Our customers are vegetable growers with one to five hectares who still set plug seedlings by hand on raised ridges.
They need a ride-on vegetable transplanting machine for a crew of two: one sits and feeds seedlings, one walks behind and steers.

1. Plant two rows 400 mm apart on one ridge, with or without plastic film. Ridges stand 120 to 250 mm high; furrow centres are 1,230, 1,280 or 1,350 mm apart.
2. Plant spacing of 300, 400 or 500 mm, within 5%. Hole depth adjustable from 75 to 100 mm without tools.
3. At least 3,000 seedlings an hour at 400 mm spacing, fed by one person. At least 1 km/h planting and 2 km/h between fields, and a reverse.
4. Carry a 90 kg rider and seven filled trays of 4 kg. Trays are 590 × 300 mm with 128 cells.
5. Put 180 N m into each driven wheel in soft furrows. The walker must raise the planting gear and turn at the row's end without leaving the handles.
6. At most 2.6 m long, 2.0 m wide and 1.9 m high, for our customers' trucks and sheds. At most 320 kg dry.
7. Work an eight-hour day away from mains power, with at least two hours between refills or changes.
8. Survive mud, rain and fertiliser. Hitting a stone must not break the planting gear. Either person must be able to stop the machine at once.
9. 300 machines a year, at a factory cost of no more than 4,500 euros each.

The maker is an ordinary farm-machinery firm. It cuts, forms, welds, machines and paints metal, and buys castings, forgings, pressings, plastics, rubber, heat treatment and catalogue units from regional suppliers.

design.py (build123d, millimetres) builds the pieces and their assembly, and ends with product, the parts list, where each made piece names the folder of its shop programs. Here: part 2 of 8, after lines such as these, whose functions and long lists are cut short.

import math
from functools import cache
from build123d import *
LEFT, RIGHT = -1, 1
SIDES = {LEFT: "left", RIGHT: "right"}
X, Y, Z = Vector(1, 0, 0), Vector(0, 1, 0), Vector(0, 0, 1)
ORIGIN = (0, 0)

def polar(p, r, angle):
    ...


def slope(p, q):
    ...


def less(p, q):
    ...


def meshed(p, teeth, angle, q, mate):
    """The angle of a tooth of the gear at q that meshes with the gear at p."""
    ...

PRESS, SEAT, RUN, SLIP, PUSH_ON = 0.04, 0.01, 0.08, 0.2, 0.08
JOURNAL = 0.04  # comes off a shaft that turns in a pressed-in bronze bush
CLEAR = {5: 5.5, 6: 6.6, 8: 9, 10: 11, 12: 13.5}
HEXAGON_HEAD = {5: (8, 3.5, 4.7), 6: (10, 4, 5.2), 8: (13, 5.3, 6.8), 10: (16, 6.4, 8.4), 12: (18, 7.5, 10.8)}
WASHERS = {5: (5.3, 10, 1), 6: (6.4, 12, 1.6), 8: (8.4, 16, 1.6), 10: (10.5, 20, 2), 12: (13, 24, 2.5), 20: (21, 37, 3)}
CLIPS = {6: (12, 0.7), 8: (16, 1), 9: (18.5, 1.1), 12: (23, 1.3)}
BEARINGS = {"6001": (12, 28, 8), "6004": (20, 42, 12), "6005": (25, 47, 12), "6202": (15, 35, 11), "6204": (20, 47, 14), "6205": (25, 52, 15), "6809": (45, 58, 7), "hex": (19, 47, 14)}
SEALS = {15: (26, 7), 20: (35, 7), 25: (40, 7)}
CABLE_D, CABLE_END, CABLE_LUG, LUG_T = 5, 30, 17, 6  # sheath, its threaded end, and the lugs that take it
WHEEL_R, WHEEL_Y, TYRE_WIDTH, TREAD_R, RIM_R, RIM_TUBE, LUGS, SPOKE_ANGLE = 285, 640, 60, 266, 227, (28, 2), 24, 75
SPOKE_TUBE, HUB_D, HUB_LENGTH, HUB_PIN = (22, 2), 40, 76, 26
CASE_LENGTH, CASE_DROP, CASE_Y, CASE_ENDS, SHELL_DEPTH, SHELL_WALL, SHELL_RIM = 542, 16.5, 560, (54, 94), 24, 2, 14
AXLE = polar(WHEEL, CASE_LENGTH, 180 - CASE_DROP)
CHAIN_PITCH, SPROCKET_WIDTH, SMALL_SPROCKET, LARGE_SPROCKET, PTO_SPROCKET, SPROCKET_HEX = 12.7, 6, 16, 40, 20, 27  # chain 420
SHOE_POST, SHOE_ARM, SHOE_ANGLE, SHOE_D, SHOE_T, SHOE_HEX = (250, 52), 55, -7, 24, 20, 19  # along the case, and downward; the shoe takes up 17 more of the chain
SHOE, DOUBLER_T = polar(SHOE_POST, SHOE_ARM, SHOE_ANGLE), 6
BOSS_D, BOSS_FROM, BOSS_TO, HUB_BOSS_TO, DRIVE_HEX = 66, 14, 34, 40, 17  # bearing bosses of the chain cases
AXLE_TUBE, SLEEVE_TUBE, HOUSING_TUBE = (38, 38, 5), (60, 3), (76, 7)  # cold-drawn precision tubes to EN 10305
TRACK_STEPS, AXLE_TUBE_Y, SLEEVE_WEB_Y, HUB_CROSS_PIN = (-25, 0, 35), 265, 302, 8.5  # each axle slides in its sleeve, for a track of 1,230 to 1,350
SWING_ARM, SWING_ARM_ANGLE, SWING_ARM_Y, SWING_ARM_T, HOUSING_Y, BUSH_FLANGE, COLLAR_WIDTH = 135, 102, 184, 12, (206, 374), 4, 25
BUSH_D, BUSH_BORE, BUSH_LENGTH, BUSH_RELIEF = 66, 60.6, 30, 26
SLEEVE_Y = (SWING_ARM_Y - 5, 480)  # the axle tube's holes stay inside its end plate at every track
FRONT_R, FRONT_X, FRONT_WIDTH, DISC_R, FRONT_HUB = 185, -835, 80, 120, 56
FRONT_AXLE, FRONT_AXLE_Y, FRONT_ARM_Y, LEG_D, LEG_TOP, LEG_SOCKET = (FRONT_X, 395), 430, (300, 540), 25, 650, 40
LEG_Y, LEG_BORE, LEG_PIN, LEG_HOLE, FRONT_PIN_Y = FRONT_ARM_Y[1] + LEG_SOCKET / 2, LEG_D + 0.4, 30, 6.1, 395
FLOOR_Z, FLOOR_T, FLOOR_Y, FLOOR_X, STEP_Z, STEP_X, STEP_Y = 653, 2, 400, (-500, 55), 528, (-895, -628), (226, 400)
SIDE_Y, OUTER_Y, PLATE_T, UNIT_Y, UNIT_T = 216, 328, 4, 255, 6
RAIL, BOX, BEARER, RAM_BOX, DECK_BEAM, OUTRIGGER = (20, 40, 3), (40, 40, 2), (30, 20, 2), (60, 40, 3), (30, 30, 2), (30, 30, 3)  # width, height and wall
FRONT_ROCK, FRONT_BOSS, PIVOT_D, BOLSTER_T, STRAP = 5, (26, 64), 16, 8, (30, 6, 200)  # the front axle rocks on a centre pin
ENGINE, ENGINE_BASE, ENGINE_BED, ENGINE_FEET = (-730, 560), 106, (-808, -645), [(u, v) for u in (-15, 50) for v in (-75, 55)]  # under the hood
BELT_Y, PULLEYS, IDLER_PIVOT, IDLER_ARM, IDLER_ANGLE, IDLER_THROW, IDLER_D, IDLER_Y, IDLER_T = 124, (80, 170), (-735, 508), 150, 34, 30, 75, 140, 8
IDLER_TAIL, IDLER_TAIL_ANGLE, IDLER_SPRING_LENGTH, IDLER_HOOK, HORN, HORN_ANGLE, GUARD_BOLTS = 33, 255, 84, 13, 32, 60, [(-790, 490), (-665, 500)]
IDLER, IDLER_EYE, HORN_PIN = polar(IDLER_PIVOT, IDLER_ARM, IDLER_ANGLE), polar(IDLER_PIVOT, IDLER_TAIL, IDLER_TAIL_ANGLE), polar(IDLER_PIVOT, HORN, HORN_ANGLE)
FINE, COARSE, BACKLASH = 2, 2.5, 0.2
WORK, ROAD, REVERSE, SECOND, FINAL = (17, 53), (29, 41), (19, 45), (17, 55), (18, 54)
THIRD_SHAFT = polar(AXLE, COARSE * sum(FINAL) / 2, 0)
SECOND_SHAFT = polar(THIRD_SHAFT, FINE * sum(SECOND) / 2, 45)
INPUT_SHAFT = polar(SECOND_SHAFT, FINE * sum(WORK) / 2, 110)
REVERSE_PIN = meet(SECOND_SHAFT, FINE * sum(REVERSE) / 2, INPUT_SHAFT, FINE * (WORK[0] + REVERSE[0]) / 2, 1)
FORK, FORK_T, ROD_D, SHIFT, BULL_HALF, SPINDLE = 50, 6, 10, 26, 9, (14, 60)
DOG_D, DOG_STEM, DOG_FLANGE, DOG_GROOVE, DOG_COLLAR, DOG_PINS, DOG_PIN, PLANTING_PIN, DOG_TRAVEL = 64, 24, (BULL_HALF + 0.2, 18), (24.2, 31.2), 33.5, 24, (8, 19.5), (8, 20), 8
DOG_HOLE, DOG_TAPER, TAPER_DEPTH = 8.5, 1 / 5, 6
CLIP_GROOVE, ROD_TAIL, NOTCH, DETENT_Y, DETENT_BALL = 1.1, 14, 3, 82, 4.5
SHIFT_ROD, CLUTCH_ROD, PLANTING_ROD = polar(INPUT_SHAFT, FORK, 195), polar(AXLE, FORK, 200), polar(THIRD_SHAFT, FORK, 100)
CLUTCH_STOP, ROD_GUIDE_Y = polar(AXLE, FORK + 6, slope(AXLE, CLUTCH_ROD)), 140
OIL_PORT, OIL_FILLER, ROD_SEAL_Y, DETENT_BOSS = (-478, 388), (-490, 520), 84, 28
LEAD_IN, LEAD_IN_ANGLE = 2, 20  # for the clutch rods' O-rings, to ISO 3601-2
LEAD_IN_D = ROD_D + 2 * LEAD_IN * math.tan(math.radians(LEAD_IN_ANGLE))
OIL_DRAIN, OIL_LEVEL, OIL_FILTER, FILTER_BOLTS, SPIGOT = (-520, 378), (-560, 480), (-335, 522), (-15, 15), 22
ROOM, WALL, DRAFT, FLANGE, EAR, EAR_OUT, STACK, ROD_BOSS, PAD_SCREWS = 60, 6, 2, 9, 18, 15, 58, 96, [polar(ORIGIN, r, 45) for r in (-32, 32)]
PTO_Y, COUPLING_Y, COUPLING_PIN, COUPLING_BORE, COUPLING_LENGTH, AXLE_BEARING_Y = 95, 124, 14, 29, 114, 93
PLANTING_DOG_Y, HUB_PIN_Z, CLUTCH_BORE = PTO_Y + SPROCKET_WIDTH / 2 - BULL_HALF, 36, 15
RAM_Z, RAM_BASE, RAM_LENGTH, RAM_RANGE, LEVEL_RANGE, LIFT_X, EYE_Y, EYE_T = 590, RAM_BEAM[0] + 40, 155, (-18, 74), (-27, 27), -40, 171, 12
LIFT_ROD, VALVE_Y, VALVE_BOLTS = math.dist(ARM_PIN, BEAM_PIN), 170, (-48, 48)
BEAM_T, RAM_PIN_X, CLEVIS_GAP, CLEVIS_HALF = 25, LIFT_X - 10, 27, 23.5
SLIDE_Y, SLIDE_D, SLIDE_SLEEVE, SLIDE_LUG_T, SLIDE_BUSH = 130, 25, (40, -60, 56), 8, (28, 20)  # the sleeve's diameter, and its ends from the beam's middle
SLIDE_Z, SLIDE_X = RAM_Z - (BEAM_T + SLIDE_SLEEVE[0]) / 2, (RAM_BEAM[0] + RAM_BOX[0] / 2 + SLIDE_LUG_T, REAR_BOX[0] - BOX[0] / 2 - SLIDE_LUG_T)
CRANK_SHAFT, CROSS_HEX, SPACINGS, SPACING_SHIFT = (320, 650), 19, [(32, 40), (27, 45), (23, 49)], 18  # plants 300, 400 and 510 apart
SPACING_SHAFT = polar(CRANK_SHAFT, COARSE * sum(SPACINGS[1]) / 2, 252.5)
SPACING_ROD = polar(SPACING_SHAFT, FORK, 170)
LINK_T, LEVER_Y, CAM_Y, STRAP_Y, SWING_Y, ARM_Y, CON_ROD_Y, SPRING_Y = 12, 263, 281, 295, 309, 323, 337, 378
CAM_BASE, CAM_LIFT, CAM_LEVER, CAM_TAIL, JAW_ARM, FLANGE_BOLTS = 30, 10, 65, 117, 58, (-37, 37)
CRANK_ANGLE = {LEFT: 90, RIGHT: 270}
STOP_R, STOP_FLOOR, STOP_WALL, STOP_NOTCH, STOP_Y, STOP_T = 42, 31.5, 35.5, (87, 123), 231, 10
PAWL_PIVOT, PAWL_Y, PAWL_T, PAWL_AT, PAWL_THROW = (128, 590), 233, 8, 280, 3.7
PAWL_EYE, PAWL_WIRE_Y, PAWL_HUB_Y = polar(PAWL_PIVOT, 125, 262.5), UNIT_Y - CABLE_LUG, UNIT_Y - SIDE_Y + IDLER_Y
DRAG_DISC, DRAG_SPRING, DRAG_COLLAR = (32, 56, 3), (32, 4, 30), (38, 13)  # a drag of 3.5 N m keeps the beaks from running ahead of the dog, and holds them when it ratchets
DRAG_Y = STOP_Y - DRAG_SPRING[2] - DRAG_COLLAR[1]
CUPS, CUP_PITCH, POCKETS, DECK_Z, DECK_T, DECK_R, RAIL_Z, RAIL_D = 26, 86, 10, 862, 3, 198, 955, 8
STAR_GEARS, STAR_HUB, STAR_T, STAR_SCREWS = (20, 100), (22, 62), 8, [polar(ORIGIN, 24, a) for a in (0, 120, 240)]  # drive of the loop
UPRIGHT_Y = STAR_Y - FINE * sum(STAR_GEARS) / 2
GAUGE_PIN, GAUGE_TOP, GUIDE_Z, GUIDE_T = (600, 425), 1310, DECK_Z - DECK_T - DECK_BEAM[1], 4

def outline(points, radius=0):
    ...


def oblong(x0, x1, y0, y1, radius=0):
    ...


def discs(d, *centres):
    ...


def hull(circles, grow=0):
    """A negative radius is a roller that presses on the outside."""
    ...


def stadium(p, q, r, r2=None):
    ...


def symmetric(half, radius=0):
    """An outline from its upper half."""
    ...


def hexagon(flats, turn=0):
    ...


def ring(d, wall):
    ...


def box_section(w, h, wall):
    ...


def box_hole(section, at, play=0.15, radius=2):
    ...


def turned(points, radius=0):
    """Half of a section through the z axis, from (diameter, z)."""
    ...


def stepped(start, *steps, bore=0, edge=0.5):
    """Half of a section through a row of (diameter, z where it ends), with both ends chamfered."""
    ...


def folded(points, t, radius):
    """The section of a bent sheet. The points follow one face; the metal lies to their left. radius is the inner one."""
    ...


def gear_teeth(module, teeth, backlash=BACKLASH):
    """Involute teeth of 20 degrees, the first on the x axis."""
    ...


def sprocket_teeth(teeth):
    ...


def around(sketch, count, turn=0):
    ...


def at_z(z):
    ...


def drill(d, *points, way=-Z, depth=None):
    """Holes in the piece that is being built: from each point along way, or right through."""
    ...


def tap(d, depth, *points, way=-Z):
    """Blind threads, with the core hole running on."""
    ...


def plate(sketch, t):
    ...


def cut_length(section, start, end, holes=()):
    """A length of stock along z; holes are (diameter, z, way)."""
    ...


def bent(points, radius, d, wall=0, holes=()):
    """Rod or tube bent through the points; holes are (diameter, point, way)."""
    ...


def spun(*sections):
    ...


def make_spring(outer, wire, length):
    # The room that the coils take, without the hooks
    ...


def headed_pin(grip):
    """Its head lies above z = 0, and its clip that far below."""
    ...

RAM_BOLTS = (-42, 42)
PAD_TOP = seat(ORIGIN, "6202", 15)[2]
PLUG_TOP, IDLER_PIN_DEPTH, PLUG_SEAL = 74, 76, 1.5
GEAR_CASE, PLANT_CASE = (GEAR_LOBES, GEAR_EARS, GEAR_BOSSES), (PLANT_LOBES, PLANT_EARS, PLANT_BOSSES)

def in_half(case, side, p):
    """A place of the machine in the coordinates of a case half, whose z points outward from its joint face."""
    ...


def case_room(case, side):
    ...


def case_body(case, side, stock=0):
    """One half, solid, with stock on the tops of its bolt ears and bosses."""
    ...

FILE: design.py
def case_half(case, side):
    """The last two ears take dowels; the others bolts, which screw into the right half."""
    ears = [in_half(case, side, p) for p in case[1]]
    with BuildPart() as part:
        add(case_body(case, side))
        add(case_room(case, side), mode=Mode.SUBTRACT)
        drill(CLEAR[8] if side == LEFT else 8, *ears[:-2])
        drill(6 if side == RIGHT else 6.1, *ears[-2:])
        for p, _, top, bores in case[2][side]:
            for d, z in bores:
                drill(d, (*in_half(case, side, p), ROOM - 1), way=Z, depth=z - ROOM + 1)
            if not bores:
                tap(6, 11, (*in_half(case, side, p), top))
    return part.part


def gear_case_half(side):
    """The clutch rod enters from inside, where a cone leads its O-ring into the bore."""
    with BuildPart() as part:
        add(case_half(GEAR_CASE, side))
        with Locations((*in_half(GEAR_CASE, side, CLUTCH_ROD), ROOM + LEAD_IN / 2)):
            Cone(LEAD_IN_D / 2, ROD_D / 2, LEAD_IN, mode=Mode.SUBTRACT)
    return part.part


def make_left_gearbox_half():
    with BuildPart() as part:
        add(gear_case_half(LEFT))
        drill(8, (*in_half(GEAR_CASE, LEFT, SHIFT_ROD), DETENT_Y), way=-X, depth=20)
    return part.part


def make_right_gearbox_half():
    return gear_case_half(RIGHT)


def make_left_planter_half():
    return case_half(PLANT_CASE, LEFT)


def make_right_planter_half():
    with BuildPart() as part:
        add(case_half(PLANT_CASE, RIGHT))
        drill(8, (*in_half(PLANT_CASE, RIGHT, SPACING_ROD), DETENT_Y), way=-X, depth=20)
    return part.part


# The angle of each shaft's hexagon, so that all teeth mesh as drawn and the sliding gears can enter their other wheels.
INPUT_ANGLE, CROSS_ANGLE = 0, CRANK_ANGLE[LEFT]
SECOND_ANGLE = meshed(INPUT_SHAFT, WORK[0], INPUT_ANGLE, SECOND_SHAFT, WORK[1])
THIRD_ANGLE = meshed(SECOND_SHAFT, SECOND[0], SECOND_ANGLE, THIRD_SHAFT, SECOND[1])
AXLE_ANGLE = meshed(THIRD_SHAFT, FINAL[0], THIRD_ANGLE, AXLE, FINAL[1])
ROAD_ANGLE = meshed(INPUT_SHAFT, ROAD[0], INPUT_ANGLE, SECOND_SHAFT, ROAD[1])
IDLER_GEAR_ANGLE = meshed(INPUT_SHAFT, WORK[0], INPUT_ANGLE, REVERSE_PIN, REVERSE[0])
REVERSE_ANGLE = meshed(REVERSE_PIN, REVERSE[0], IDLER_GEAR_ANGLE, SECOND_SHAFT, REVERSE[1])
SPACING_ANGLE = meshed(CRANK_SHAFT, SPACINGS[1][1], CROSS_ANGLE, SPACING_SHAFT, SPACINGS[1][0])
NARROW_ANGLE, WIDE_ANGLE = (meshed(SPACING_SHAFT, a, SPACING_ANGLE, CRANK_SHAFT, b) for a, b in SPACINGS[::2])

PINION_HUB = 28

# Each gear: its rows of teeth (module, teeth, from, to), its hub as (start, (diameter, end), ...), its hexagon and that hexagon's turn. z is measured to the right of the case's joint.
GEARS = {
    "shift cluster": ([(FINE, ROAD[0], -19, -9), (FINE, WORK[0], 19, 29)], (-30, (42, -26), (32, -19), (27, 29)), 17, 0),
    "reverse gear": ([(FINE, REVERSE[1], 45, 55)], (29, (27, STACK)), 17, REVERSE_ANGLE - SECOND_ANGLE),
    "work gear": ([(FINE, WORK[1], 19, 29)], (-10, (27, 29)), 17, 0),
    "second pinion": ([(FINE, SECOND[0], -26, -10)], (-35, (27, -10)), 17, 0),
    "road gear": ([(FINE, ROAD[1], -45, -35)], (-STACK, (27, -35)), 17, ROAD_ANGLE - SECOND_ANGLE),
    "third gear": ([(FINE, SECOND[1], -25, -11)], (-STACK, (32, -11)), 22, 0),
    "final pinion": ([(COARSE, FINAL[0], -11, 10)], (-11, (32, STACK)), 22, 0),
    "spacing cluster": ([(COARSE, SPACINGS[2][0], -30, -22), (COARSE, SPACINGS[1][0], -4, 4), (COARSE, SPACINGS[0][0], 23, 31)], (-30, (32, 12), (44, 16), (32, 31)), 17, 0),
    "narrow spacing gear": ([(COARSE, SPACINGS[0][1], 41, 49)], (41, (28, STACK + 1)), CROSS_HEX, NARROW_ANGLE - CROSS_ANGLE),
    "middle spacing gear": ([(COARSE, SPACINGS[1][1], -4, 4)], (-4, (28, 41)), CROSS_HEX, 0),
    "wide spacing gear": ([(COARSE, SPACINGS[2][1], -48, -40)], (-STACK - 1, (28, -4)), CROSS_HEX, WIDE_ANGLE - CROSS_ANGLE),
    "bull gear": ([(COARSE, FINAL[1], -BULL_HALF, BULL_HALF)], None, 0, 0),
    "reverse idler": ([(FINE, REVERSE[0], 45, 55)], (45, (24, ROOM - 1)), 0, 0),
    "star pinion": ([(FINE, STAR_GEARS[0], 0, 11)], (0, (PINION_HUB + PRESS, 25)), 0, 0),
    "star gear": ([(FINE, STAR_GEARS[1], 0, 10)], None, 0, 0)}
HEX_PLAY = 0.25
# The ends at which teeth slide into mesh are pointed: each is (row, 1 for its upper end or -1 for its lower).
POINTED = {"shift cluster": [(0, -1), (1, 1)], "work gear": [(0, -1), (0, 1)], "road gear": [(0, 1)], "reverse idler": [(0, -1)],
           "spacing cluster": [(0, -1), (2, 1)], "narrow spacing gear": [(0, -1)], "middle spacing gear": [(0, -1), (0, 1)], "wide spacing gear": [(0, 1)]}


def tooth_points(module, teeth):
    """The V-groove of 90 degrees in each gap that points the teeth: its depth, and the radii between which it runs."""
    pitch = module * teeth / 2
    return round(1.4 * module, 1), pitch - 0.8 * module, pitch + module + 1


def make_gear(name):
    rows, hub, flats, turn = GEARS[name]
    with BuildPart() as part:
        for module, teeth, start, end in rows:
            extrude(at_z(start) * gear_teeth(module, teeth), amount=end - start)
        if hub:
            revolve(stepped(*hub, edge=0), Axis.Z)
        for row, way in POINTED.get(name, []):
            module, teeth, *ends = rows[row]
            depth, inner, outer = tooth_points(module, teeth)
            with BuildPart(mode=Mode.PRIVATE) as groove:
                extrude(Plane.YZ.offset(inner) * outline([(0, -depth), (depth + 0.5, 0.5), (-depth - 0.5, 0.5)]), amount=outer - inner)
                add(Solid.make_cone(0, depth + 0.5, depth + 0.5, Plane((inner, 0, -depth), Y, Z), 180))
            add([Pos(0, 0, ends[way > 0]) * Rot(0, 0, 360 * (k + 0.5) / teeth) * Rot(90 - 90 * way, 0, 0) * groove.part for k in range(teeth)], mode=Mode.SUBTRACT)
        if flats:
            extrude(hexagon(flats + HEX_PLAY, turn), amount=100, both=True, mode=Mode.SUBTRACT)
    return part.part


def dog_holes(count):
    return [polar(ORIGIN, DOG_PINS, 360 * k / count) for k in range(count)]


DOG_WAIST = DOG_HOLE - DOG_TAPER * TAPER_DEPTH


def make_bull_gear():
    """Its holes are tapered from both faces."""
    with BuildPart() as part:
        add(make_gear("bull gear"))
        drill(SPINDLE[0], ORIGIN)
        drill(DOG_WAIST, *dog_holes(6))
        add([Solid.make_cone(DOG_HOLE / 2, DOG_WAIST / 2, TAPER_DEPTH, Plane((*p, s * BULL_HALF), z_dir=Z * -s)) for p in dog_holes(6) for s in SIDES], mode=Mode.SUBTRACT)
    return part.part


def make_dog_pin():
    """The taper of its nose just cancels the friction in the bull gear, so it comes out under load; the friction in the flange and the spring keep it in."""
    d, tip = DOG_PIN[0] + PRESS, DOG_GROOVE[0] - DOG_PIN[1]
    return spun(turned([(0, tip), (d - DOG_TAPER * (BULL_HALF - tip), tip), (d, BULL_HALF), (d, DOG_GROOVE[0] - 0.5), (d - 1, DOG_GROOVE[0]), (0, DOG_GROOVE[0])]))


def make_planting_dog_pin():
    """Straight, and pressed into the dog as tightly as the steering pins."""
    d, length = PLANTING_PIN
    return spun(stepped(0, (d + PRESS, length), edge=0.6))


def make_centre_spindle():
    """Its middle is pressed into the bull gear; its ends turn in the output shafts' bushes."""
    d, length = SPINDLE
    return spun(stepped(0, (d - JOURNAL, length / 2 - BULL_HALF), (d + PRESS, length / 2 + BULL_HALF), (d - JOURNAL, length)))


IDLER_BUSH = (12, 14, 14)


def make_reverse_idler():
    """It runs on a bronze bush."""
    with BuildPart() as part:
        add(make_gear("reverse idler"))
        drill(IDLER_BUSH[1], ORIGIN)
    return part.part


def make_idler_pin():
    """Its seat is knurled; its journal is hardened and ground."""
    return spun(stepped(41, (18, 44.8), (IDLER_BUSH[0] - JOURNAL, ROOM), (10 + PRESS, IDLER_PIN_DEPTH - 1)))


def make_banjo():
    """Eye, hollow bolt and two sealing rings."""
    with BuildPart() as part:
        revolve(stepped(-12, (12, 0), (20, 17), edge=0), Axis.Z)
        extrude(at_z(17) * hexagon(17), amount=6)
        drill(7, (0, 0, -12), way=Z, depth=24)
    return part.part


def make_oil_filter():
    """In the pump's suction line; y = 0 lies against the left side plate."""
    with BuildPart() as part:
        extrude(oblong(-26, 26, -46, 0, 4), amount=14, both=True)
        revolve(Pos(0, -24) * turned([(0, -14), (44, -14), (44, -84, 8), (0, -84)]), Axis((0, -24, 0), Z))
        drill(6, *((u, 0, 0) for u in FILTER_BOLTS), way=-Y, depth=14)
    return part.part


END_HEX, END_HEX_FROM, END_HEX_TO = 12, PAD_TOP + 2, PAD_TOP + 16
PULLEY_PIN, PULLEY_FACE, SPROCKET_PIN = BELT_Y - 19, BELT_Y + 10, PTO_Y + 12


def hex_shaft(flats, half, left, right, hexagon_end=0, pin=None):
    """Hexagon bar with turned journals; z points to the right. hexagon_end is the end that drives the pump or the brake."""
    with BuildPart() as part:
        extrude(hexagon(flats), amount=half, both=True)
        for way, steps in ((1, left), (-1, right)):
            revolve(stepped(way * (half - 1), *((d, way * z) for d, z in steps)), Axis.Z)
        if hexagon_end:
            extrude(at_z(hexagon_end * END_HEX_FROM) * (discs(20) - hexagon(END_HEX)), amount=hexagon_end * 20, mode=Mode.SUBTRACT)
        if pin:
            drill(5, (0, 0, pin), way=Y)
    return part.part


def make_input_shaft():
    return hex_shaft(17, STACK + 1, [(15 + SEAT, PULLEY_FACE)], [(15 + SEAT, END_HEX_TO)], -1, PULLEY_PIN)


def make_second_shaft():
    return hex_shaft(17, STACK, [(15 + SEAT, END_HEX_TO)], [(15 + SEAT, STACK + 12)], 1)


def make_third_shaft():
    """The planting clutch sits on its left end."""
    end = PLANTING_DOG_Y + STACK - 0.5
    with BuildPart() as part:
        add(hex_shaft(22, STACK, [(20 + SEAT, STACK + 15)], [(20 + SEAT, PTO_Y - 7), (CLUTCH_BORE - JOURNAL, end)], pin=-PLANTING_DOG_Y - HUB_PIN_Z))
        tap(8, 16, (0, 0, -end), way=Z)
    return part.part


def make_spacing_shaft():
    return hex_shaft(17, STACK + 1, [(15 + SEAT, STACK + 12)], [(15 + SEAT, SPROCKET_PIN + 8)], pin=-SPROCKET_PIN)


STUB_SHOULDER = STACK - WASHERS[20][2]


def dog_carrier(*step):
    """The flange through which a dog's pins slide, and the stem that guides the dog. z counts from the middle of the bull gear."""
    with BuildPart() as part:
        revolve(stepped(DOG_FLANGE[0], (DOG_D, DOG_FLANGE[1]), (DOG_STEM - RUN, STUB_SHOULDER), step), Axis.Z)
        drill(DOG_PIN[0] + 0.2, *dog_holes(3))
    return part.part


def make_output_shaft():
    """It stands in two bearings, and carries one end of the bull gear's spindle in a bush."""
    with BuildPart() as part:
        add(dog_carrier(20 + SEAT, COUPLING_Y + COUPLING_BORE - 1))
        drill(SPINDLE[0] + 2, ORIGIN, way=Z, depth=SPINDLE[1] / 2 + 1)
        drill(8, (0, 0, COUPLING_Y + COUPLING_PIN), way=Y)
    return part.part


def make_bearing_spacer():
    _, d, width = BEARINGS["6204"]
    return spun(stepped(0, (d - SLIP, AXLE_BEARING_Y - STACK - 1 - width), bore=40))


def make_clutch_hub():
    with BuildPart() as part:
        add(dog_carrier(WASHERS[20][0] - SLIP, STACK))
        drill(CLUTCH_BORE, ORIGIN)
        drill(5, (0, 0, HUB_PIN_Z), way=Y)
    return part.part


def make_dog():
    """It carries no torque: its pins pass that from the wheel to the flange beside it. They stand 4.3 deep in the bull gear and 4.8 in the take-off sprocket."""
    with BuildPart() as part:
        revolve(stepped(DOG_FLANGE[1] + 0.2, (DOG_D, DOG_GROOVE[0]), (32, DOG_GROOVE[1]), (42, DOG_COLLAR), (27.6, STUB_SHOULDER - DOG_TRAVEL), bore=DOG_STEM), Axis.Z)
        drill(DOG_PIN[0], *dog_holes(3), way=Z, depth=DOG_GROOVE[0] + 1)
    return part.part


def make_fork():
    """The rod passes at the origin; the jaws lie in a groove of 32."""
    return plate(outline([(-11, -9), (FORK - 12, -23), (FORK + 5, -23, 2), (FORK + 5, 23, 2), (FORK - 12, 23), (-11, 9)], 10) - stadium((FORK, 0), (FORK + 30, 0), 16.5) - discs(ROD_D), FORK_T)


def clip_seats(inward, outward):
    """Where the clips sit that end a rod's travel."""
    return ROOM - outward - CLIPS[8][1], ROD_BOSS + inward


def fork_rod(fork, travel, eye=False):
    """A rod for a fork that stands at that distance from the middle plane, with notches for a detent: three gears, and out of gear between them."""
    (inner, outer), d = clip_seats(travel, travel), ROD_D - RUN
    grooves = [(inner, CLIP_GROOVE), *((DETENT_Y + k * travel / 2 - NOTCH / 2, NOTCH) for k in range(-2, 3)), (outer, CLIP_GROOVE)]
    with BuildPart() as part:
        revolve(stepped(fork - 3, *(step for z, width in grooves for step in ((d, z), (8, z + width))), (d, outer + ROD_TAIL)), Axis.Z)
        if eye:
            drill(3, (0, 0, outer + 9), way=Y)
    return part.part


FORK_Y = {"shift": 19.5, "clutch": DOG_GROOVE[0] + 0.5, "spacing": 16.5, "planting": PLANTING_DOG_Y + DOG_GROOVE[0] + 0.5}
PLANTING_ROD_END, WIRE_STUD = 184, (5, 10, 6)  # thread, its length, and the length of the swaged sleeve


def make_shift_rod():
    # Work, road and reverse
    return fork_rod(FORK_Y["shift"], SHIFT, eye=True)


def make_clutch_rod():
    """Its shoulder ends the travel. It lies under the oil, and carries an O-ring that is squeezed by a fifth."""
    fork, d = FORK_Y["clutch"], ROD_D - RUN
    with BuildPart() as part:
        revolve(stepped(fork - 3, (d, fork + FORK_T), (13, ROOM - DOG_TRAVEL), (d, ROD_SEAL_Y - 1), (7.6, ROD_SEAL_Y + 1), (d, ROD_BOSS), (8, ROD_BOSS + CLIP_GROOVE), (d, ROD_BOSS + ROD_TAIL)), Axis.Z)
        drill(3, (0, 0, ROD_BOSS + 9), way=Y)
    return part.part


def make_planting_rod():
    """Its shoulder ends the travel. The stud on the end of the cable's wire screws into its end."""
    fork, d = FORK_Y["planting"], ROD_D - RUN
    with BuildPart() as part:
        revolve(stepped(fork - 3, (d, fork + FORK_T), (13, ROD_GUIDE_Y - DOG_TRAVEL), (d, PLANTING_ROD_END)), Axis.Z)
        tap(WIRE_STUD[0], WIRE_STUD[1] + 2, (0, 0, PLANTING_ROD_END))
    return part.part


def make_wire_stud():
    """It passes through the guide's thread, and is turned in by its wire, with thread lock, before the sheath is fixed."""
    d, thread, sleeve = WIRE_STUD
    return spun(stepped(-thread, (d, sleeve)))


ROD_GUIDE_FLOOR = PLANTING_ROD_END + WIRE_STUD[2] + DOG_TRAVEL + 2


def make_rod_guide():
    """The end of the planting cable's sheath screws into it, and clamps it to the side plate."""
    with BuildPart() as part:
        revolve(stepped(ROD_GUIDE_Y, (22, SIDE_Y)), Axis.Z)
        drill(8, ORIGIN)
        drill(ROD_D, ORIGIN, way=Z, depth=ROD_GUIDE_FLOOR)
    return part.part


def make_spacing_rod():
    return fork_rod(FORK_Y["spacing"], SPACING_SHIFT)


def make_detent():
    """z is the distance from the rod's axis."""
    with BuildPart() as part:
        extrude(at_z(ROD_D / 2 + 0.6) * discs(8), amount=16)
        drill(DETENT_BALL + 0.2, ORIGIN, way=Z, depth=13)
    return part.part


def make_detent_ball():
    with BuildPart() as part:
        with Locations((0, 0, (ROD_D - RUN) / 2 + math.sqrt(DETENT_BALL ** 2 - NOTCH ** 2) / 2)):
            Sphere(DETENT_BALL / 2)
    return part.part


def make_spacing_knob():
    return spun(turned([(ROD_D - RUN - PUSH_ON, 0), (16, 0), (18, 8), (30, 14, 5), (30, 26, 5), (0, 26), (0, 11), (ROD_D - RUN - PUSH_ON, 11)]))


def make_coupling():
    """It ends short of the axle tube at the narrowest track."""
    with BuildPart() as part:
        revolve(stepped(0, (32, COUPLING_LENGTH)), Axis.Z)
        extrude(hexagon(DRIVE_HEX + HEX_PLAY), amount=COUPLING_LENGTH, mode=Mode.SUBTRACT)
        drill(20.1, ORIGIN, way=Z, depth=COUPLING_BORE)
        drill(8, (0, 0, COUPLING_PIN), way=Y)
    return part.part


def make_drive_shaft():
    """Pinned in the sprocket hub, whose middle is z = 0; it slides in the coupling as the track is set."""
    return cut_length(hexagon(DRIVE_HEX), COUPLING_Y + COUPLING_BORE - TRACK_STEPS[0] - CASE_Y, BOSS_FROM + 15, [(5, HUB_CROSS_PIN, Y)])


def end_unit(d, length):
    """The fixed part of a pump or brake that is screwed to a pad of the gearbox, and centred in it by a spigot."""
    with BuildPart() as part:
        extrude(stadium(*PAD_SCREWS, 9), amount=8)
        revolve(turned([(0, 0), (48, 0), (48, 14), (d, 14), (d, length, 3), (0, length)]) if d > 48 else stepped(0, (d, length), edge=2), Axis.Z)
        extrude(discs(SPIGOT - RUN / 2), amount=-3)
        drill(16, (0, 0, 2), depth=5)
        drill(26.4, (0, 0, 2), way=Z, depth=16)
        drill(CLEAR[6], *PAD_SCREWS)
    return part.part


def make_pump():
    with BuildPart() as part:
        add(end_unit(46, 30))
        extrude(at_z(30) * Rot(0, 0, -45) * oblong(-32, 32, -22, 22, 12), amount=42)
    return part.part


def make_brake():
    return end_unit(48, 26)


def make_end_rotor():
    return plate(discs(26) - hexagon(END_HEX + SLIP), 15)


def make_pulley(d, bore):
    with BuildPart() as part:
        rim = [(d + 8, -10), (d + 8, -7), (d - 8, -5.1), (d - 8, 5.1), (d + 8, 7), (d + 8, 10)]
        web = [(d - 18, 10), (d - 20, 2), (34, 2)] if d > 100 else [(34, 10)]
        revolve(turned([(bore, -10), *rim, *web, (34, 28), (bore, 28)]), Axis.Z)
        drill(5, (0, 0, BELT_Y - PULLEY_PIN), way=Y)
    return part.part


def make_belt():
    circles = [(ORIGIN, PULLEYS[0] / 2), (less(INPUT_SHAFT, ENGINE), PULLEYS[1] / 2), (less(IDLER, ENGINE), -IDLER_D / 2 - 4)]
    with BuildPart() as part:
        extrude(hull(circles, 4) - hull(circles, -4), amount=5, both=True)
    return part.part


SPROCKET_BORE, RAMP_WIDTH, RAMP_CORNER, RAMP_DEPTH, RAMP_ENDS = 17, 10, 4, 5, [polar(ORIGIN, DOG_PINS, a) for a in (0, 30)]


def pto_blank(bore=SPROCKET_BORE):
    return plate(sprocket_teeth(PTO_SPROCKET) - discs(bore) - discs(DOG_HOLE, *dog_holes(6)), SPROCKET_WIDTH)


def make_pto_sprocket():
    """It runs free on its bush until the planting dog's pins enter it. Forward, they drive against the walls of its holes; in reverse they ride up the ramps, and the planter stands still."""
    start, run = RAMP_ENDS[0], math.dist(*RAMP_ENDS)
    foot = stadium(*((0, s * (RAMP_WIDTH / 2 - RAMP_CORNER)) for s in SIDES), RAMP_CORNER)
    with BuildPart() as part:
        add(pto_blank())
        with BuildPart(mode=Mode.PRIVATE) as ramp:
            extrude(foot & oblong(-RAMP_WIDTH, 0, -RAMP_WIDTH, RAMP_WIDTH), amount=RAMP_DEPTH)
            extrude(Plane.XZ * outline([ORIGIN, (run, RAMP_DEPTH), (0, RAMP_DEPTH)]), amount=RAMP_WIDTH / 2, both=True)
            extrude(foot & oblong(0, RAMP_WIDTH, -RAMP_WIDTH, RAMP_WIDTH), amount=math.hypot(run, RAMP_DEPTH), dir=Vector(run, 0, RAMP_DEPTH).normalized())
        add([Rot(0, 0, 60 * k) * Pos(*start, SPROCKET_WIDTH - RAMP_DEPTH) * Rot(0, 0, slope(*RAMP_ENDS)) * ramp.part for k in range(6)], mode=Mode.SUBTRACT)
    return part.part


def make_slip_clutch():
    """A sprocket between two friction discs, which slips when a beak strikes a stone."""
    with BuildPart() as part:
        extrude(sprocket_teeth(PTO_SPROCKET), amount=SPROCKET_WIDTH / 2, both=True)
        revolve(turned([(10, -6), (60, -6), (60, 6), (34, 8.5), (34, 20), (10, 20)]), Axis.Z)
        drill(15.05, ORIGIN)
        drill(5, (0, 0, SPROCKET_PIN - PTO_Y), way=Y)
    return part.part


def make_idler_arm():
    """The cable pulls its horn back and tightens the belt. The spring at its tail lifts it off, so a broken cable stops the drive."""
    eye, horn = polar(ORIGIN, IDLER_TAIL, IDLER_TAIL_ANGLE - IDLER_ANGLE), polar(ORIGIN, HORN, HORN_ANGLE - IDLER_ANGLE)
    shape = hull([(ORIGIN, 17), ((IDLER_ARM, 0), 13), (horn, 12)]) + stadium(ORIGIN, eye, 16, 7)
    return plate(shape - discs(22.2) - discs(12, (IDLER_ARM, 0)) - discs(10.2, horn) - discs(5, eye), IDLER_T)


def make_idler_hub():
    return spun(stepped(0, (22, SIDE_Y - IDLER_Y - 0.5), bore=14))


def make_idler_stud():
    with BuildPart() as part:
        revolve(stepped(-4.3, (20, -0.3), (14 - SLIP, SIDE_Y - IDLER_Y)), Axis.Z)
        tap(8, 14, (0, 0, SIDE_Y - IDLER_Y))
    return part.part


def make_idler_roller():
    """Its bearing sits from z = 0 to 8."""
    with BuildPart() as part:
        revolve(stepped(-2, (IDLER_D, 16)), Axis.Z)
        drill(24, ORIGIN)
        drill(28 - 2 * SEAT, (0, 0, 16), depth=16)
    return part.part


SHIELD_BOLTS, SHIELD_Z = [(-101, v) for v in (-50, 40)], 88


def make_heat_shield():
    """Stands off the muffler, between it and the hood."""
    with BuildPart() as part:
        extrude(Plane.XZ * folded([(-137, -5), (-137, SHIELD_Z), (-62, SHIELD_Z)], 1.5, 2), amount=77, both=True)
        drill(CLEAR[6], *SHIELD_BOLTS)
    return part.part


def make_engine():
    # Drawn about its output shaft, which points to +y
    with BuildPart() as part:
        extrude(at_z(-ENGINE_BASE) * oblong(-55, 65, -95, 75, 10), amount=22)
        extrude(Plane.XZ.offset(80) * oblong(-78, 82, -88, 70, 40), amount=-170)  # crank case
        extrude(Plane.XZ.offset(80) * outline([(-95, -85, 60), (95, -85, 60), (80, 150), (-70, 150)], 25), amount=55)  # fan cover
        extrude(Plane.XZ.offset(135) * discs(140), amount=26, taper=12)  # recoil starter
        extrude(at_z(60) * oblong(-32, 38, -45, 35, 15), amount=125)  # cylinder and head
        for k in range(7):
            extrude(at_z(78 + 12 * k) * oblong(-46, 52, -60, 50, 12), amount=4)
        extrude(Plane.XZ.offset(150) * stadium((-25, 55), (25, 55), 9), amount=18)  # starter grip
        extrude(at_z(-15) * oblong(-128, -74, -75, 65, 14), amount=95)  # muffler
        extrude(at_z(80) * discs(14, *SHIELD_BOLTS), amount=SHIELD_Z - 80)
        drill(6, *((*p, SHIELD_Z) for p in SHIELD_BOLTS), depth=12)
        extrude(at_z(-15) * discs(20, (-104, 40)), amount=-40)  # tail pipe
        extrude(at_z(55) * oblong(46, 106, -60, 70, 16), amount=110)  # carburettor and air cleaner
        drill(18.4, (0, 90, 0), way=-Y, depth=60)
        drill(8, *((u, v, -ENGINE_BASE) for u, v in ENGINE_FEET), way=Z, depth=18)
    return part.part


def make_engine_shaft():
    return cut_length(discs(18), 32, PULLEY_FACE, [(5, PULLEY_PIN, Y)])


# ---------------------------------------------------------------- chain cases and wheels

CASE_CIRCLES = [(ORIGIN, CASE_ENDS[0]), ((CASE_LENGTH, 0), CASE_ENDS[1])]
SHOE_HOLE, CASE_DOWEL, DIMPLES, DIMPLE_R, DIMPLE_DEPTH = 12.4, (5, 10), (95, 375), 34, 1.5
# When a shell's welding is done, its two dowel holes are reamed and its bearing seats are bored from them, so the seats of both shells lie in line
CASE_DOWELS = [polar(p, r + SHELL_RIM - 3, a) for (p, r), a in zip(CASE_CIRCLES, (180, 0))]
CASE_SCREWS = [polar(p, r + SHELL_RIM - 4, a + 35 * s) for (p, r), a in zip(CASE_CIRCLES, (180, 0)) for s in SIDES] + [
    (f * CASE_LENGTH, v * (CASE_ENDS[0] + f * (CASE_ENDS[1] - CASE_ENDS[0]) + SHELL_RIM - 4)) for f in (0.06, 0.24, 0.42, 0.6, 0.78, 0.96) for v in (-1, 1)]


def shell_body(inset):
    """The pan of a chain case with its rim, solid, and smaller all round by inset. The rim's joint face is z = 0."""
    with BuildPart() as part:
        extrude(hull(CASE_CIRCLES, -inset), amount=SHELL_DEPTH - inset)
        fillet(part.edges().group_by(Axis.Z)[-1], 9 - inset)
        extrude(at_z(SHELL_WALL - inset) * hull(CASE_CIRCLES, 60), amount=-10)
        fillet([e for e in part.edges().filter_by_position(Axis.Z, SHELL_WALL - inset - 0.01, SHELL_WALL - inset + 0.01) if abs(e.center().Y) < CASE_ENDS[1] + 1 and -CASE_ENDS[0] - 1 < e.center().X < CASE_LENGTH + CASE_ENDS[1] + 1], 4 + inset)
        with Locations(*((u, 0, SHELL_DEPTH - DIMPLE_DEPTH + DIMPLE_R) for u in DIMPLES)):
            Sphere(DIMPLE_R + inset, rotation=(90, 0, 0), mode=Mode.SUBTRACT)
    return part.part

def make_case_shell():
    with BuildPart() as part:
        add(shell_body(0))
        add(shell_body(SHELL_WALL), mode=Mode.SUBTRACT)
        extrude(hull(CASE_CIRCLES, SHELL_RIM + 3), amount=SHELL_DEPTH, mode=Mode.INTERSECT)
        drill(BOSS_D + 0.4, ORIGIN, (CASE_LENGTH, 0))
        drill(CLEAR[5], *CASE_SCREWS)
        drill(CASE_DOWEL[0], *CASE_DOWELS)
        drill(SHOE_HOLE, *((SHOE_POST[0], s * SHOE_POST[1]) for s in SIDES))
    return part.part


def make_case_doubler():
    """Welded to the inner shell and to both its bosses; it spreads the wheel's moment from the axle to the pan's walls"""
    half = [(-50, 47, 44), (150, 60, 60), (225, 36, 60), (CASE_LENGTH - 100, 36, 60), (CASE_LENGTH - 45, 46, 40), (CASE_LENGTH + 46, 46, 44)]
    return plate(symmetric(half) - discs(BOSS_D + 0.4, ORIGIN, (CASE_LENGTH, 0)), DOUBLER_T)


def make_chain_shoe():
    return plate(stadium(ORIGIN, (SHOE_ARM, 0), 15, SHOE_D / 2) - hexagon(SHOE_HEX - PUSH_ON), SHOE_T)


def make_shoe_post():
    """A bar through its outer end turns the shoe against the chain; the bolt in its inner end clamps it."""
    half = SHELL_DEPTH - SHELL_WALL
    with BuildPart() as part:
        extrude(at_z(-half) * hexagon(SHOE_HEX), amount=2 * half - 0.5)
        revolve(stepped(half - 2, (12, SHELL_DEPTH + 10)), Axis.Z)
        tap(12, 22, (0, 0, -half), way=Z)
        drill(5, (0, 0, SHELL_DEPTH + 5), way=Y)
    return part.part


def make_grease_plug():
    return spun(turned([(0, -5), (SHOE_HOLE + PUSH_ON, -5), (SHOE_HOLE + PUSH_ON, 0), (18, 0), (18, 2, 1), (0, 2.5)]))


def make_case_boss():
    """z is the distance from the case's middle. Its seat is bored after welding, as is the hub boss's."""
    with BuildPart() as part:
        revolve(stepped(BOSS_FROM, (BOSS_D, BOSS_TO)), Axis.Z)
        drill(26, ORIGIN)
        drill(44, ORIGIN, way=Z, depth=BOSS_FROM + 16)
        drill(52 - 2 * SEAT, ORIGIN, way=Z, depth=BOSS_FROM + 15)
    return part.part


def make_hub_boss():
    with BuildPart() as part:
        revolve(stepped(BOSS_FROM, (BOSS_D, HUB_BOSS_TO)), Axis.Z)
        drill(28, ORIGIN)
        drill(SEALS[25][0], ORIGIN, way=Z, depth=BOSS_FROM + 23)
        drill(52 - 2 * SEAT, ORIGIN, way=Z, depth=BOSS_FROM + 15)
    return part.part


def make_case_cap():
    return spun(turned([(0, -3.5), (26.1, -3.5), (26.1, 0), (62, 0), (62, 6, 3), (0, 8)]))


def sprocket(teeth):
    windows = discs(34, *(polar(ORIGIN, 47, 60 * k) for k in range(6)))
    blank = sprocket_teeth(teeth) - hexagon(SPROCKET_HEX + HEX_PLAY)
    return plate(blank - windows if teeth > 30 else blank, SPROCKET_WIDTH)


def make_small_sprocket():
    return sprocket(SMALL_SPROCKET)


def make_large_sprocket():
    return sprocket(LARGE_SPROCKET)


def make_sprocket_spacer():
    return spun(stepped(0, (38, BOSS_FROM - SPROCKET_WIDTH / 2 - 2), (33.6, BOSS_FROM - SPROCKET_WIDTH / 2), bore=31.4, edge=0))


def make_sprocket_hub():
    with BuildPart() as part:
        add(hex_shaft(SPROCKET_HEX, BOSS_FROM, *[[(25 + SEAT, BOSS_FROM + 15)]] * 2))
        extrude(hexagon(DRIVE_HEX + HEX_PLAY), amount=40, both=True, mode=Mode.SUBTRACT)
        drill(5, (0, 0, HUB_CROSS_PIN), way=Y)
    return part.part


def make_wheel_shaft():
    """Wheel seat 25 with a cross pin of 8."""
    with BuildPart() as part:
        add(hex_shaft(SPROCKET_HEX, BOSS_FROM, [(25 + SEAT, HUB_BOSS_TO + 1), (24.9, WHEEL_Y - CASE_Y + HUB_LENGTH / 2 + 6)], [(25 + SEAT, BOSS_FROM + 15)]))
        drill(8, (0, 0, WHEEL_Y - CASE_Y + HUB_PIN), way=Y)
    return part.part


def make_axle_tube():
    """The track screws stand in one pair of its holes."""
    end = CASE_Y - BOSS_TO
    return cut_length(box_section(*AXLE_TUBE), 0, end - AXLE_TUBE_Y, [(CLEAR[10], end - COLLAR_SCREW + step, X) for step in TRACK_STEPS])


def make_swing_sleeve():
    """It passes through its arm, which is welded from the inner side. The web is plug-welded between the bushes and the end plate is sunk in, so no seam lies on what runs."""
    return cut_length(ring(*SLEEVE_TUBE), *SLEEVE_Y, [(CLEAR[10], COLLAR_SCREW, X), (10, SLEEVE_WEB_Y + SWING_ARM_T / 2, Y)])


COLLAR_SCREW = HOUSING_Y[1] + BUSH_FLANGE + 0.3 + COLLAR_WIDTH / 2


def make_swing_arm():
    return plate(stadium(ORIGIN, (SWING_ARM, 0), 42, 17) - discs(SLEEVE_TUBE[0] + 0.4) - discs(12, (SWING_ARM, 0)), SWING_ARM_T)


def make_sleeve_web():
    """Two of these guide the axle tube and take its torque."""
    return plate(discs(SLEEVE_TUBE[0] - 2 * SLEEVE_TUBE[1] - 0.3) - box_hole(AXLE_TUBE, ORIGIN, 0.3, 7), SWING_ARM_T)


def make_swing_bush(flange, length):
    return spun(stepped(-flange, (HOUSING_TUBE[0], 0), (BUSH_D + PUSH_ON, length), bore=BUSH_BORE))


def make_inner_bush():
    return make_swing_bush(HOUSING_Y[0] - SWING_ARM_Y - SWING_ARM_T - 0.3, BUSH_RELIEF + BUSH_LENGTH)


def make_outer_bush():
    return make_swing_bush(BUSH_FLANGE, BUSH_LENGTH)


COLLAR_FLAT = 39


def make_track_collar():
    """The screws' heads are tightened on its flats."""
    with BuildPart() as part:
        extrude((discs(84) & oblong(-COLLAR_FLAT, COLLAR_FLAT, -50, 50)) - discs(BUSH_BORE), amount=COLLAR_WIDTH / 2, both=True)
        drill(10, ORIGIN, way=X)
    return part.part


def make_rim():
    with BuildPart() as part:
        revolve(Plane.XZ * Pos(RIM_R, 0) * ring(*RIM_TUBE), Axis.Z)
    return part.part


SPOKE_SPAN, SPOKE_COPES = (17, RIM_R - 9.5), [(HUB_D, 0, X), (RIM_TUBE[0], RIM_R - 0.3, Y)]


def make_spoke(copes=SPOKE_COPES):
    """Its ends are coped to hub and rim, and welded all round."""
    return cut_length(ring(*SPOKE_TUBE), *SPOKE_SPAN, copes)


def make_wheel_hub():
    with BuildPart() as part:
        revolve(stepped(-HUB_LENGTH / 2, (HUB_D, HUB_LENGTH / 2), bore=25.1, edge=1), Axis.Z)
        drill(8, (0, 0, HUB_PIN), way=Y)
    return part.part


def make_spoke_gusset():
    points = [p for k in range(3) for p in ((*polar(ORIGIN, 105, 120 * k - 6), 4), (*polar(ORIGIN, 105, 120 * k + 6), 4), (*polar(ORIGIN, 36, 120 * k + 60), 60))]
    return plate(outline(points) - discs(HUB_D + 0.4), 3)


def tyre_body():
    """The tread with its staggered lugs, before the rim takes its room."""
    half = TYRE_WIDTH / 2
    with BuildPart() as part:
        revolve(Plane.XZ * outline([(RIM_R, -10), (RIM_R, 10), (RIM_R + 4, 20, 6), (TREAD_R - 6, half - 4, 8), (TREAD_R, 0, 60), (TREAD_R - 6, 4 - half, 8), (RIM_R + 4, -20, 6)]), Axis.Z)
        lug_section = outline([(TREAD_R - 18, -10), (WHEEL_R, -4.5), (WHEEL_R, 4.5), (TREAD_R - 18, 10)])
        for way, turn in ((1, 0), (-1, 180 / LUGS)):
            extrude(around(lug_section, LUGS, turn), amount=way * half, taper=1)
    return part.part


def make_tyre():
    with BuildPart() as part:
        add(tyre_body())
        revolve(Plane.XZ * Pos(RIM_R, 0) * discs(RIM_TUBE[0]), Axis.Z, mode=Mode.SUBTRACT)
    return part.part


def make_front_arm():
    return cut_length(box_section(35, 35, 3), 0, FRONT_ARM_Y[1] - FRONT_ARM_Y[0], [(10.2, FRONT_PIN_Y - FRONT_ARM_Y[0] - step, Y) for step in TRACK_STEPS])


def make_track_pin():
    """Sets the front track; the same pin holds a rack in its socket."""
    return spun(stepped(4, (16, 0), (10, -BOX[1] - 0.3), (8, -BOX[1] - 0.3 - CLIP_GROOVE), (10, -BOX[1] - 6)))


def make_leg_socket():
    half = LEG_SOCKET / 2
    return cut_length(oblong(-half, half, -half, half) - discs(LEG_BORE), -30, 45, [(LEG_HOLE, LEG_PIN, Y)])


LEG_POINTS = [(0, 0, LEG_TOP - FRONT_R), (0, 0, 0), (0, WHEEL_Y - LEG_Y + FRONT_HUB / 2 + 18, 0)]
# The holes lie across the machine, where a push on the wheel doesn't stress the bar.
LEG_HOLES = [(LEG_HOLE, (0, 0, FRONT_AXLE[1] + LEG_PIN - FRONT_R + 30 * k), Y) for k in range(-2, 8)] + [(5, (0, WHEEL_Y - LEG_Y + FRONT_HUB / 2 + 9, 0), X)]


FRONT_LEG = (LEG_POINTS, 40, LEG_D)


def make_front_leg():
    return bent(*FRONT_LEG, holes=LEG_HOLES)


def make_leg_collar():
    with BuildPart() as part:
        revolve(stepped(0, (32, 16), bore=LEG_D + 0.1), Axis.Z)
        drill(5, (0, 0, 9), way=X)
    return part.part


def make_leg_stop():
    return spun(stepped(0, (32, 10), bore=LEG_D + 0.1))


DISC_BOLTS = [polar(ORIGIN, 88, 72 * k + 30) for k in range(5)]


def make_front_disc():
    with BuildPart() as part:
        side = [(41, 16), (47 - 2 * SEAT, 16), (47 - 2 * SEAT, FRONT_HUB / 2), (55, FRONT_HUB / 2), (57, 22), (140, 6, 8), (204, 6, 5), (212, 27, 4), (2 * DISC_R, 30, 1), (2 * DISC_R, 26), (220, 24)]
        revolve(turned(side + [(d, -z, *r) for d, z, *r in side[::-1]]), Axis.Z)
        drill(CLEAR[8], *DISC_BOLTS)
    return part.part


def make_front_tyre():
    with BuildPart() as part:
        half = [(220.1, 23.9), (2 * DISC_R + 0.2, 25.9), (2 * DISC_R + 1, 31), (290, FRONT_WIDTH / 2 + 2, 40), (2 * FRONT_R - 4, 31, 14), (2 * FRONT_R, 14), (2 * FRONT_R - 8, 13), (2 * FRONT_R - 8, 10), (2 * FRONT_R, 9)]
        revolve(turned(half + [(d, -z, *r) for d, z, *r in half[::-1]]), Axis.Z)
        for z, turn in ((16, 0), (-46, 5)):
            extrude(at_z(z) * around(oblong(FRONT_R - 8, FRONT_R + 2, -2, 2), 36, turn), amount=30, mode=Mode.SUBTRACT)
        extrude(around(oblong(FRONT_R - 3.5, FRONT_R + 2, -2, 2), 36, 2.5), amount=11, both=True, mode=Mode.SUBTRACT)
    return part.part


# ---------------------------------------------------------------- hydraulic lift

def make_ram_barrel():
    with BuildPart() as part:
        extrude(stadium(*((y, 0) for y in RAM_BOLTS), 16), amount=12)
        revolve(stepped(0, (60, RAM_LENGTH), edge=1), Axis.Z)
        drill(36.2, (0, 0, RAM_LENGTH), depth=RAM_LENGTH - 8)
        drill(CLEAR[10], *((y, 0) for y in RAM_BOLTS))
    return part.part


RAM_EYE, BEAM_HALF = RAM_PIN_X - RAM_BASE, 30


def make_ram_rod():
    """Its clevis pushes the beam through an upright pin, so it takes no bending."""
    jaw = LIFT_X - BEAM_HALF - 1.5 - RAM_BASE
    with BuildPart() as part:
        revolve(stepped(8 - RAM_RANGE[0], (36, jaw - 5)), Axis.Z)
        extrude(Plane.XZ * outline([(-18, jaw - 10), (18, jaw - 10), (18, RAM_EYE + 18, 17), (-18, RAM_EYE + 18, 17)]), amount=CLEVIS_HALF, both=True)
        extrude(at_z(jaw) * oblong(-20, 20, -CLEVIS_GAP / 2, CLEVIS_GAP / 2), amount=50, mode=Mode.SUBTRACT)
        drill(PIVOT_D, (0, 0, RAM_EYE), way=Y)
    return part.part


def make_ram_pin():
    return headed_pin(2 * CLEVIS_HALF + 0.3)


def make_lift_beam():
    half, full = EYE_Y - 0.2, SLIDE_Y + 12
    with BuildPart() as part:
        extrude(symmetric([(-BEAM_HALF, full), (-16, half), (16, half), (BEAM_HALF, full)], 3), amount=BEAM_T / 2, both=True)
        drill(PIVOT_D, (RAM_PIN_X - LIFT_X, 0))
        for s in SIDES:
            tap(12, 23, (0, s * half, 0), way=Y * -s)
    return part.part


def make_slide_sleeve():
    """Welded under the lift beam; the two sleeves take the difference between the wheels' loads."""
    d, start, end = SLIDE_SLEEVE
    return spun(stepped(start, (d, end), bore=SLIDE_BUSH[0]))


def make_slide_rod():
    """Ground before it is chromed."""
    length = SLIDE_X[1] - SLIDE_X[0]
    with BuildPart() as part:
        revolve(stepped(0, (SLIDE_D - RUN, length)), Axis.Z)
        tap(12, 26, ORIGIN, way=Z)
        tap(12, 26, (0, 0, length))
    return part.part


def make_slide_lug():
    """Its hole lets the rod find the line of the sleeve before the bolts are tightened."""
    top = FLOOR_Z - 6 - SLIDE_Z
    return plate(outline([(-20, -20, 19), (20, -20, 19), (20, top, 3), (-20, top, 3)]) - discs(CLEAR[12]), SLIDE_LUG_T)


def make_lift_rod():
    return plate(outline([(-18, -18, 14), (30, -18, 20), (60, -8, 20), (LIFT_ROD - 60, -8, 20), (LIFT_ROD - 30, -18, 20), (LIFT_ROD + 18, -18, 14), (LIFT_ROD + 18, 18, 14), (LIFT_ROD - 30, 18, 20),
                          (LIFT_ROD - 60, 8, 20), (60, 8, 20), (30, 18, 20), (-18, 18, 14)]) - discs(18.3, ORIGIN, (LIFT_ROD, 0)), EYE_T)


def make_eye_bush():
    return spun(stepped(0, (18, EYE_T + 1), bore=12.2))


def make_level_barrel():
    """Along -x from its eye."""
    with BuildPart() as part:
        extrude(stadium(ORIGIN, (-50, 0), 16) - discs(18.3), amount=EYE_T / 2, both=True)
        extrude(Plane.YZ.offset(-40) * discs(48), amount=-150)
        drill(16.2, (-190, 0, 0), way=X, depth=120)
    return part.part


def make_level_rod():
    with BuildPart() as part:
        extrude(stadium(ORIGIN, (80, 0), 16, 8) - discs(18.3), amount=EYE_T / 2, both=True)
        extrude(Plane.YZ.offset(72) * discs(16), amount=LIFT_ROD - 72 - 70 + LEVEL_RANGE[0])
    return part.part


SPOOLS, SPOOL_TRAVEL = {"height spool": -26, "lift spool": 0, "level spool": 26}, {"height spool": (-6, 6), "lift spool": (0, 16), "level spool": (-6, 6)}


def make_valve():
    with BuildPart() as part:
        extrude(oblong(-20, 20, -58, 58, 4) + oblong(-76, 0, -36, 36), amount=8)
        extrude(oblong(-32, 32, -39, 39, 4) + oblong(-76, -72, -36, 36), amount=48)  # block, and the wall that takes the sheaths
        drill(10.2, *((-32, v, 26) for v in SPOOLS.values()), way=X, depth=55)
        drill(CABLE_D + 0.4, *((-76, v, 26) for v in SPOOLS.values()), way=X, depth=4)
        drill(CLEAR[6], *((0, v) for v in VALVE_BOLTS))
    return part.part


def make_spool():
    return cut_length(discs(10), 0, 70, [(3, 65, Y)])


# ---------------------------------------------------------------- planting units

def make_cross_shaft():
    return cut_length(hexagon(CROSS_HEX), -CRANK_Y - CRANK_T, CRANK_Y + CRANK_T, [(6, s * (CRANK_Y + CRANK_T / 2), Y) for s in SIDES])


CRANK_T = 20
CRANK_Y, SHAFT_TUBE_Y, BEVEL_HALF = CON_ROD_Y - 2 - CRANK_T, STACK + 16, 30


def make_left_shaft_tube():
    return cut_length(ring(40, 2), 0, DRAG_Y - 1 - SHAFT_TUBE_Y)


def make_right_shaft_tube():
    return cut_length(ring(40, 2), 0, UPRIGHT_Y - BEVEL_HALF - 1 - SHAFT_TUBE_Y)


def stop_notch():
    wall, lead = STOP_NOTCH
    corners = [(STOP_FLOOR, wall, 3.2), (STOP_WALL, wall, 0), (STOP_R + 8, wall - 17, 3.2), (STOP_R + 16, (wall + lead) / 2, 3.2), (STOP_R + 8, lead, 3.2), (STOP_FLOOR, lead, 3.2)]
    return outline([(*polar(ORIGIN, r, a), radius) for r, a, radius in corners])


def make_stop_wheel():
    """Its x axis lies along the left crank. It slides on the hexagon, and the drag spring presses its hub on the drag disc. The bevel above each stop face throws the pawl out when the dog drives again."""
    with BuildPart() as part:
        revolve(stepped(0, (2 * STOP_R, STOP_T), (DRAG_DISC[1], UNIT_Y - DRAG_DISC[2] - STOP_Y)), Axis.Z)
        extrude(around(stop_notch(), 2), amount=STOP_T, mode=Mode.SUBTRACT)
        extrude(hexagon(CROSS_HEX + HEX_PLAY), amount=30, mode=Mode.SUBTRACT)
    return part.part


def make_stop_pawl():
    """Drawn about its pivot. The lift lever's wire pulls its eye back, and the eye pulls the dog's wire; the dog lets go when the nose is 7 deep in a notch."""
    at_wheel = Pos(*less(CRANK_SHAFT, PAWL_PIVOT)) * Rot(0, 0, PAWL_AT)
    end, eye = less(polar(CRANK_SHAFT, STOP_R + 24, PAWL_AT), PAWL_PIVOT), less(PAWL_EYE, PAWL_PIVOT)
    shape = stadium(ORIGIN, end, 17, 9) + stadium(ORIGIN, eye, 16, 8) + at_wheel * symmetric([(STOP_R + 1, 3, 1.5), (STOP_R + 22, 8)])
    return plate(shape - discs(22.2) - discs(5, eye), PAWL_T)


def make_drag_spring():
    return make_spring(*DRAG_SPRING)


def make_drag_collar():
    return plate(discs(DRAG_COLLAR[0]) - hexagon(CROSS_HEX), DRAG_COLLAR[1])


def make_flange_bearing():
    with BuildPart() as part:
        extrude(stadium(*((u, 0) for u in FLANGE_BOLTS), 10) + discs(50), amount=7)
        revolve(stepped(0, (50, 15), edge=1), Axis.Z)
        drill(28.6, ORIGIN)
        drill(CLEAR[8], *((u, 0) for u in FLANGE_BOLTS))
    return part.part


def make_flange_bearing_ring():
    with BuildPart() as part:
        revolve(stepped(0.5, (28, 15.3), (32, CAM_Y - UNIT_Y - UNIT_T), edge=0), Axis.Z)
        extrude(hexagon(CROSS_HEX + 0.1), amount=30, mode=Mode.SUBTRACT)
    return part.part


def make_bevel_box():
    with BuildPart() as part:
        extrude(Plane.XZ.offset(BEVEL_HALF) * oblong(-48, 48, -38, 42, 20), amount=UPRIGHT_Y - UNIT_Y - BEVEL_HALF)
        revolve(stepped(40, (48, 70), (36, GUIDE_Z - CRANK_SHAFT[1] + 22), edge=1), Axis.Z)
        extrude(Plane.XZ * outline([(-38, 38), (38, 38), (16, 105), (-16, 105)]), amount=3, both=True)  # ribs
        extrude(Plane.YZ.offset(40) * oblong(-25, 25, -22, 26, 7), amount=11)  # cover
        for u in SIDES:
            for v in SIDES:
                extrude(Plane.YZ.offset(51) * Pos(18 * u, 2 + 17 * v) * hexagon(HEXAGON_HEAD[5][0]), amount=HEXAGON_HEAD[5][1])
        extrude(oblong(-25, 25, -24.3, 25), amount=25, both=True, mode=Mode.SUBTRACT)
        drill(30.4, (0, 0, 0), way=Y)
        drill(15.4, ORIGIN, way=Z, depth=300)
        drill(8, *((u, UNIT_Y - UPRIGHT_Y, 0) for u in FLANGE_BOLTS), way=-Y, depth=18)
    return part.part


BEVEL_WHEEL = [(0, 16), (31.2, 16), (47.2, 24), (0, 24)]


def make_bevel_input():
    with BuildPart() as part:
        extrude(at_z(UPRIGHT_Y - UNIT_Y + 1) * discs(30), amount=BEVEL_HALF + UNIT_Y - UPRIGHT_Y - 1)
        revolve(turned(BEVEL_WHEEL), Axis.Z)
        extrude(hexagon(CROSS_HEX + 0.1), amount=40, both=True, mode=Mode.SUBTRACT)
    return part.part


PINION_Z, PINION_PIN, LIMITER_TOP = DECK_Z + STAR_HUB[0] - 10.5, 39, 45
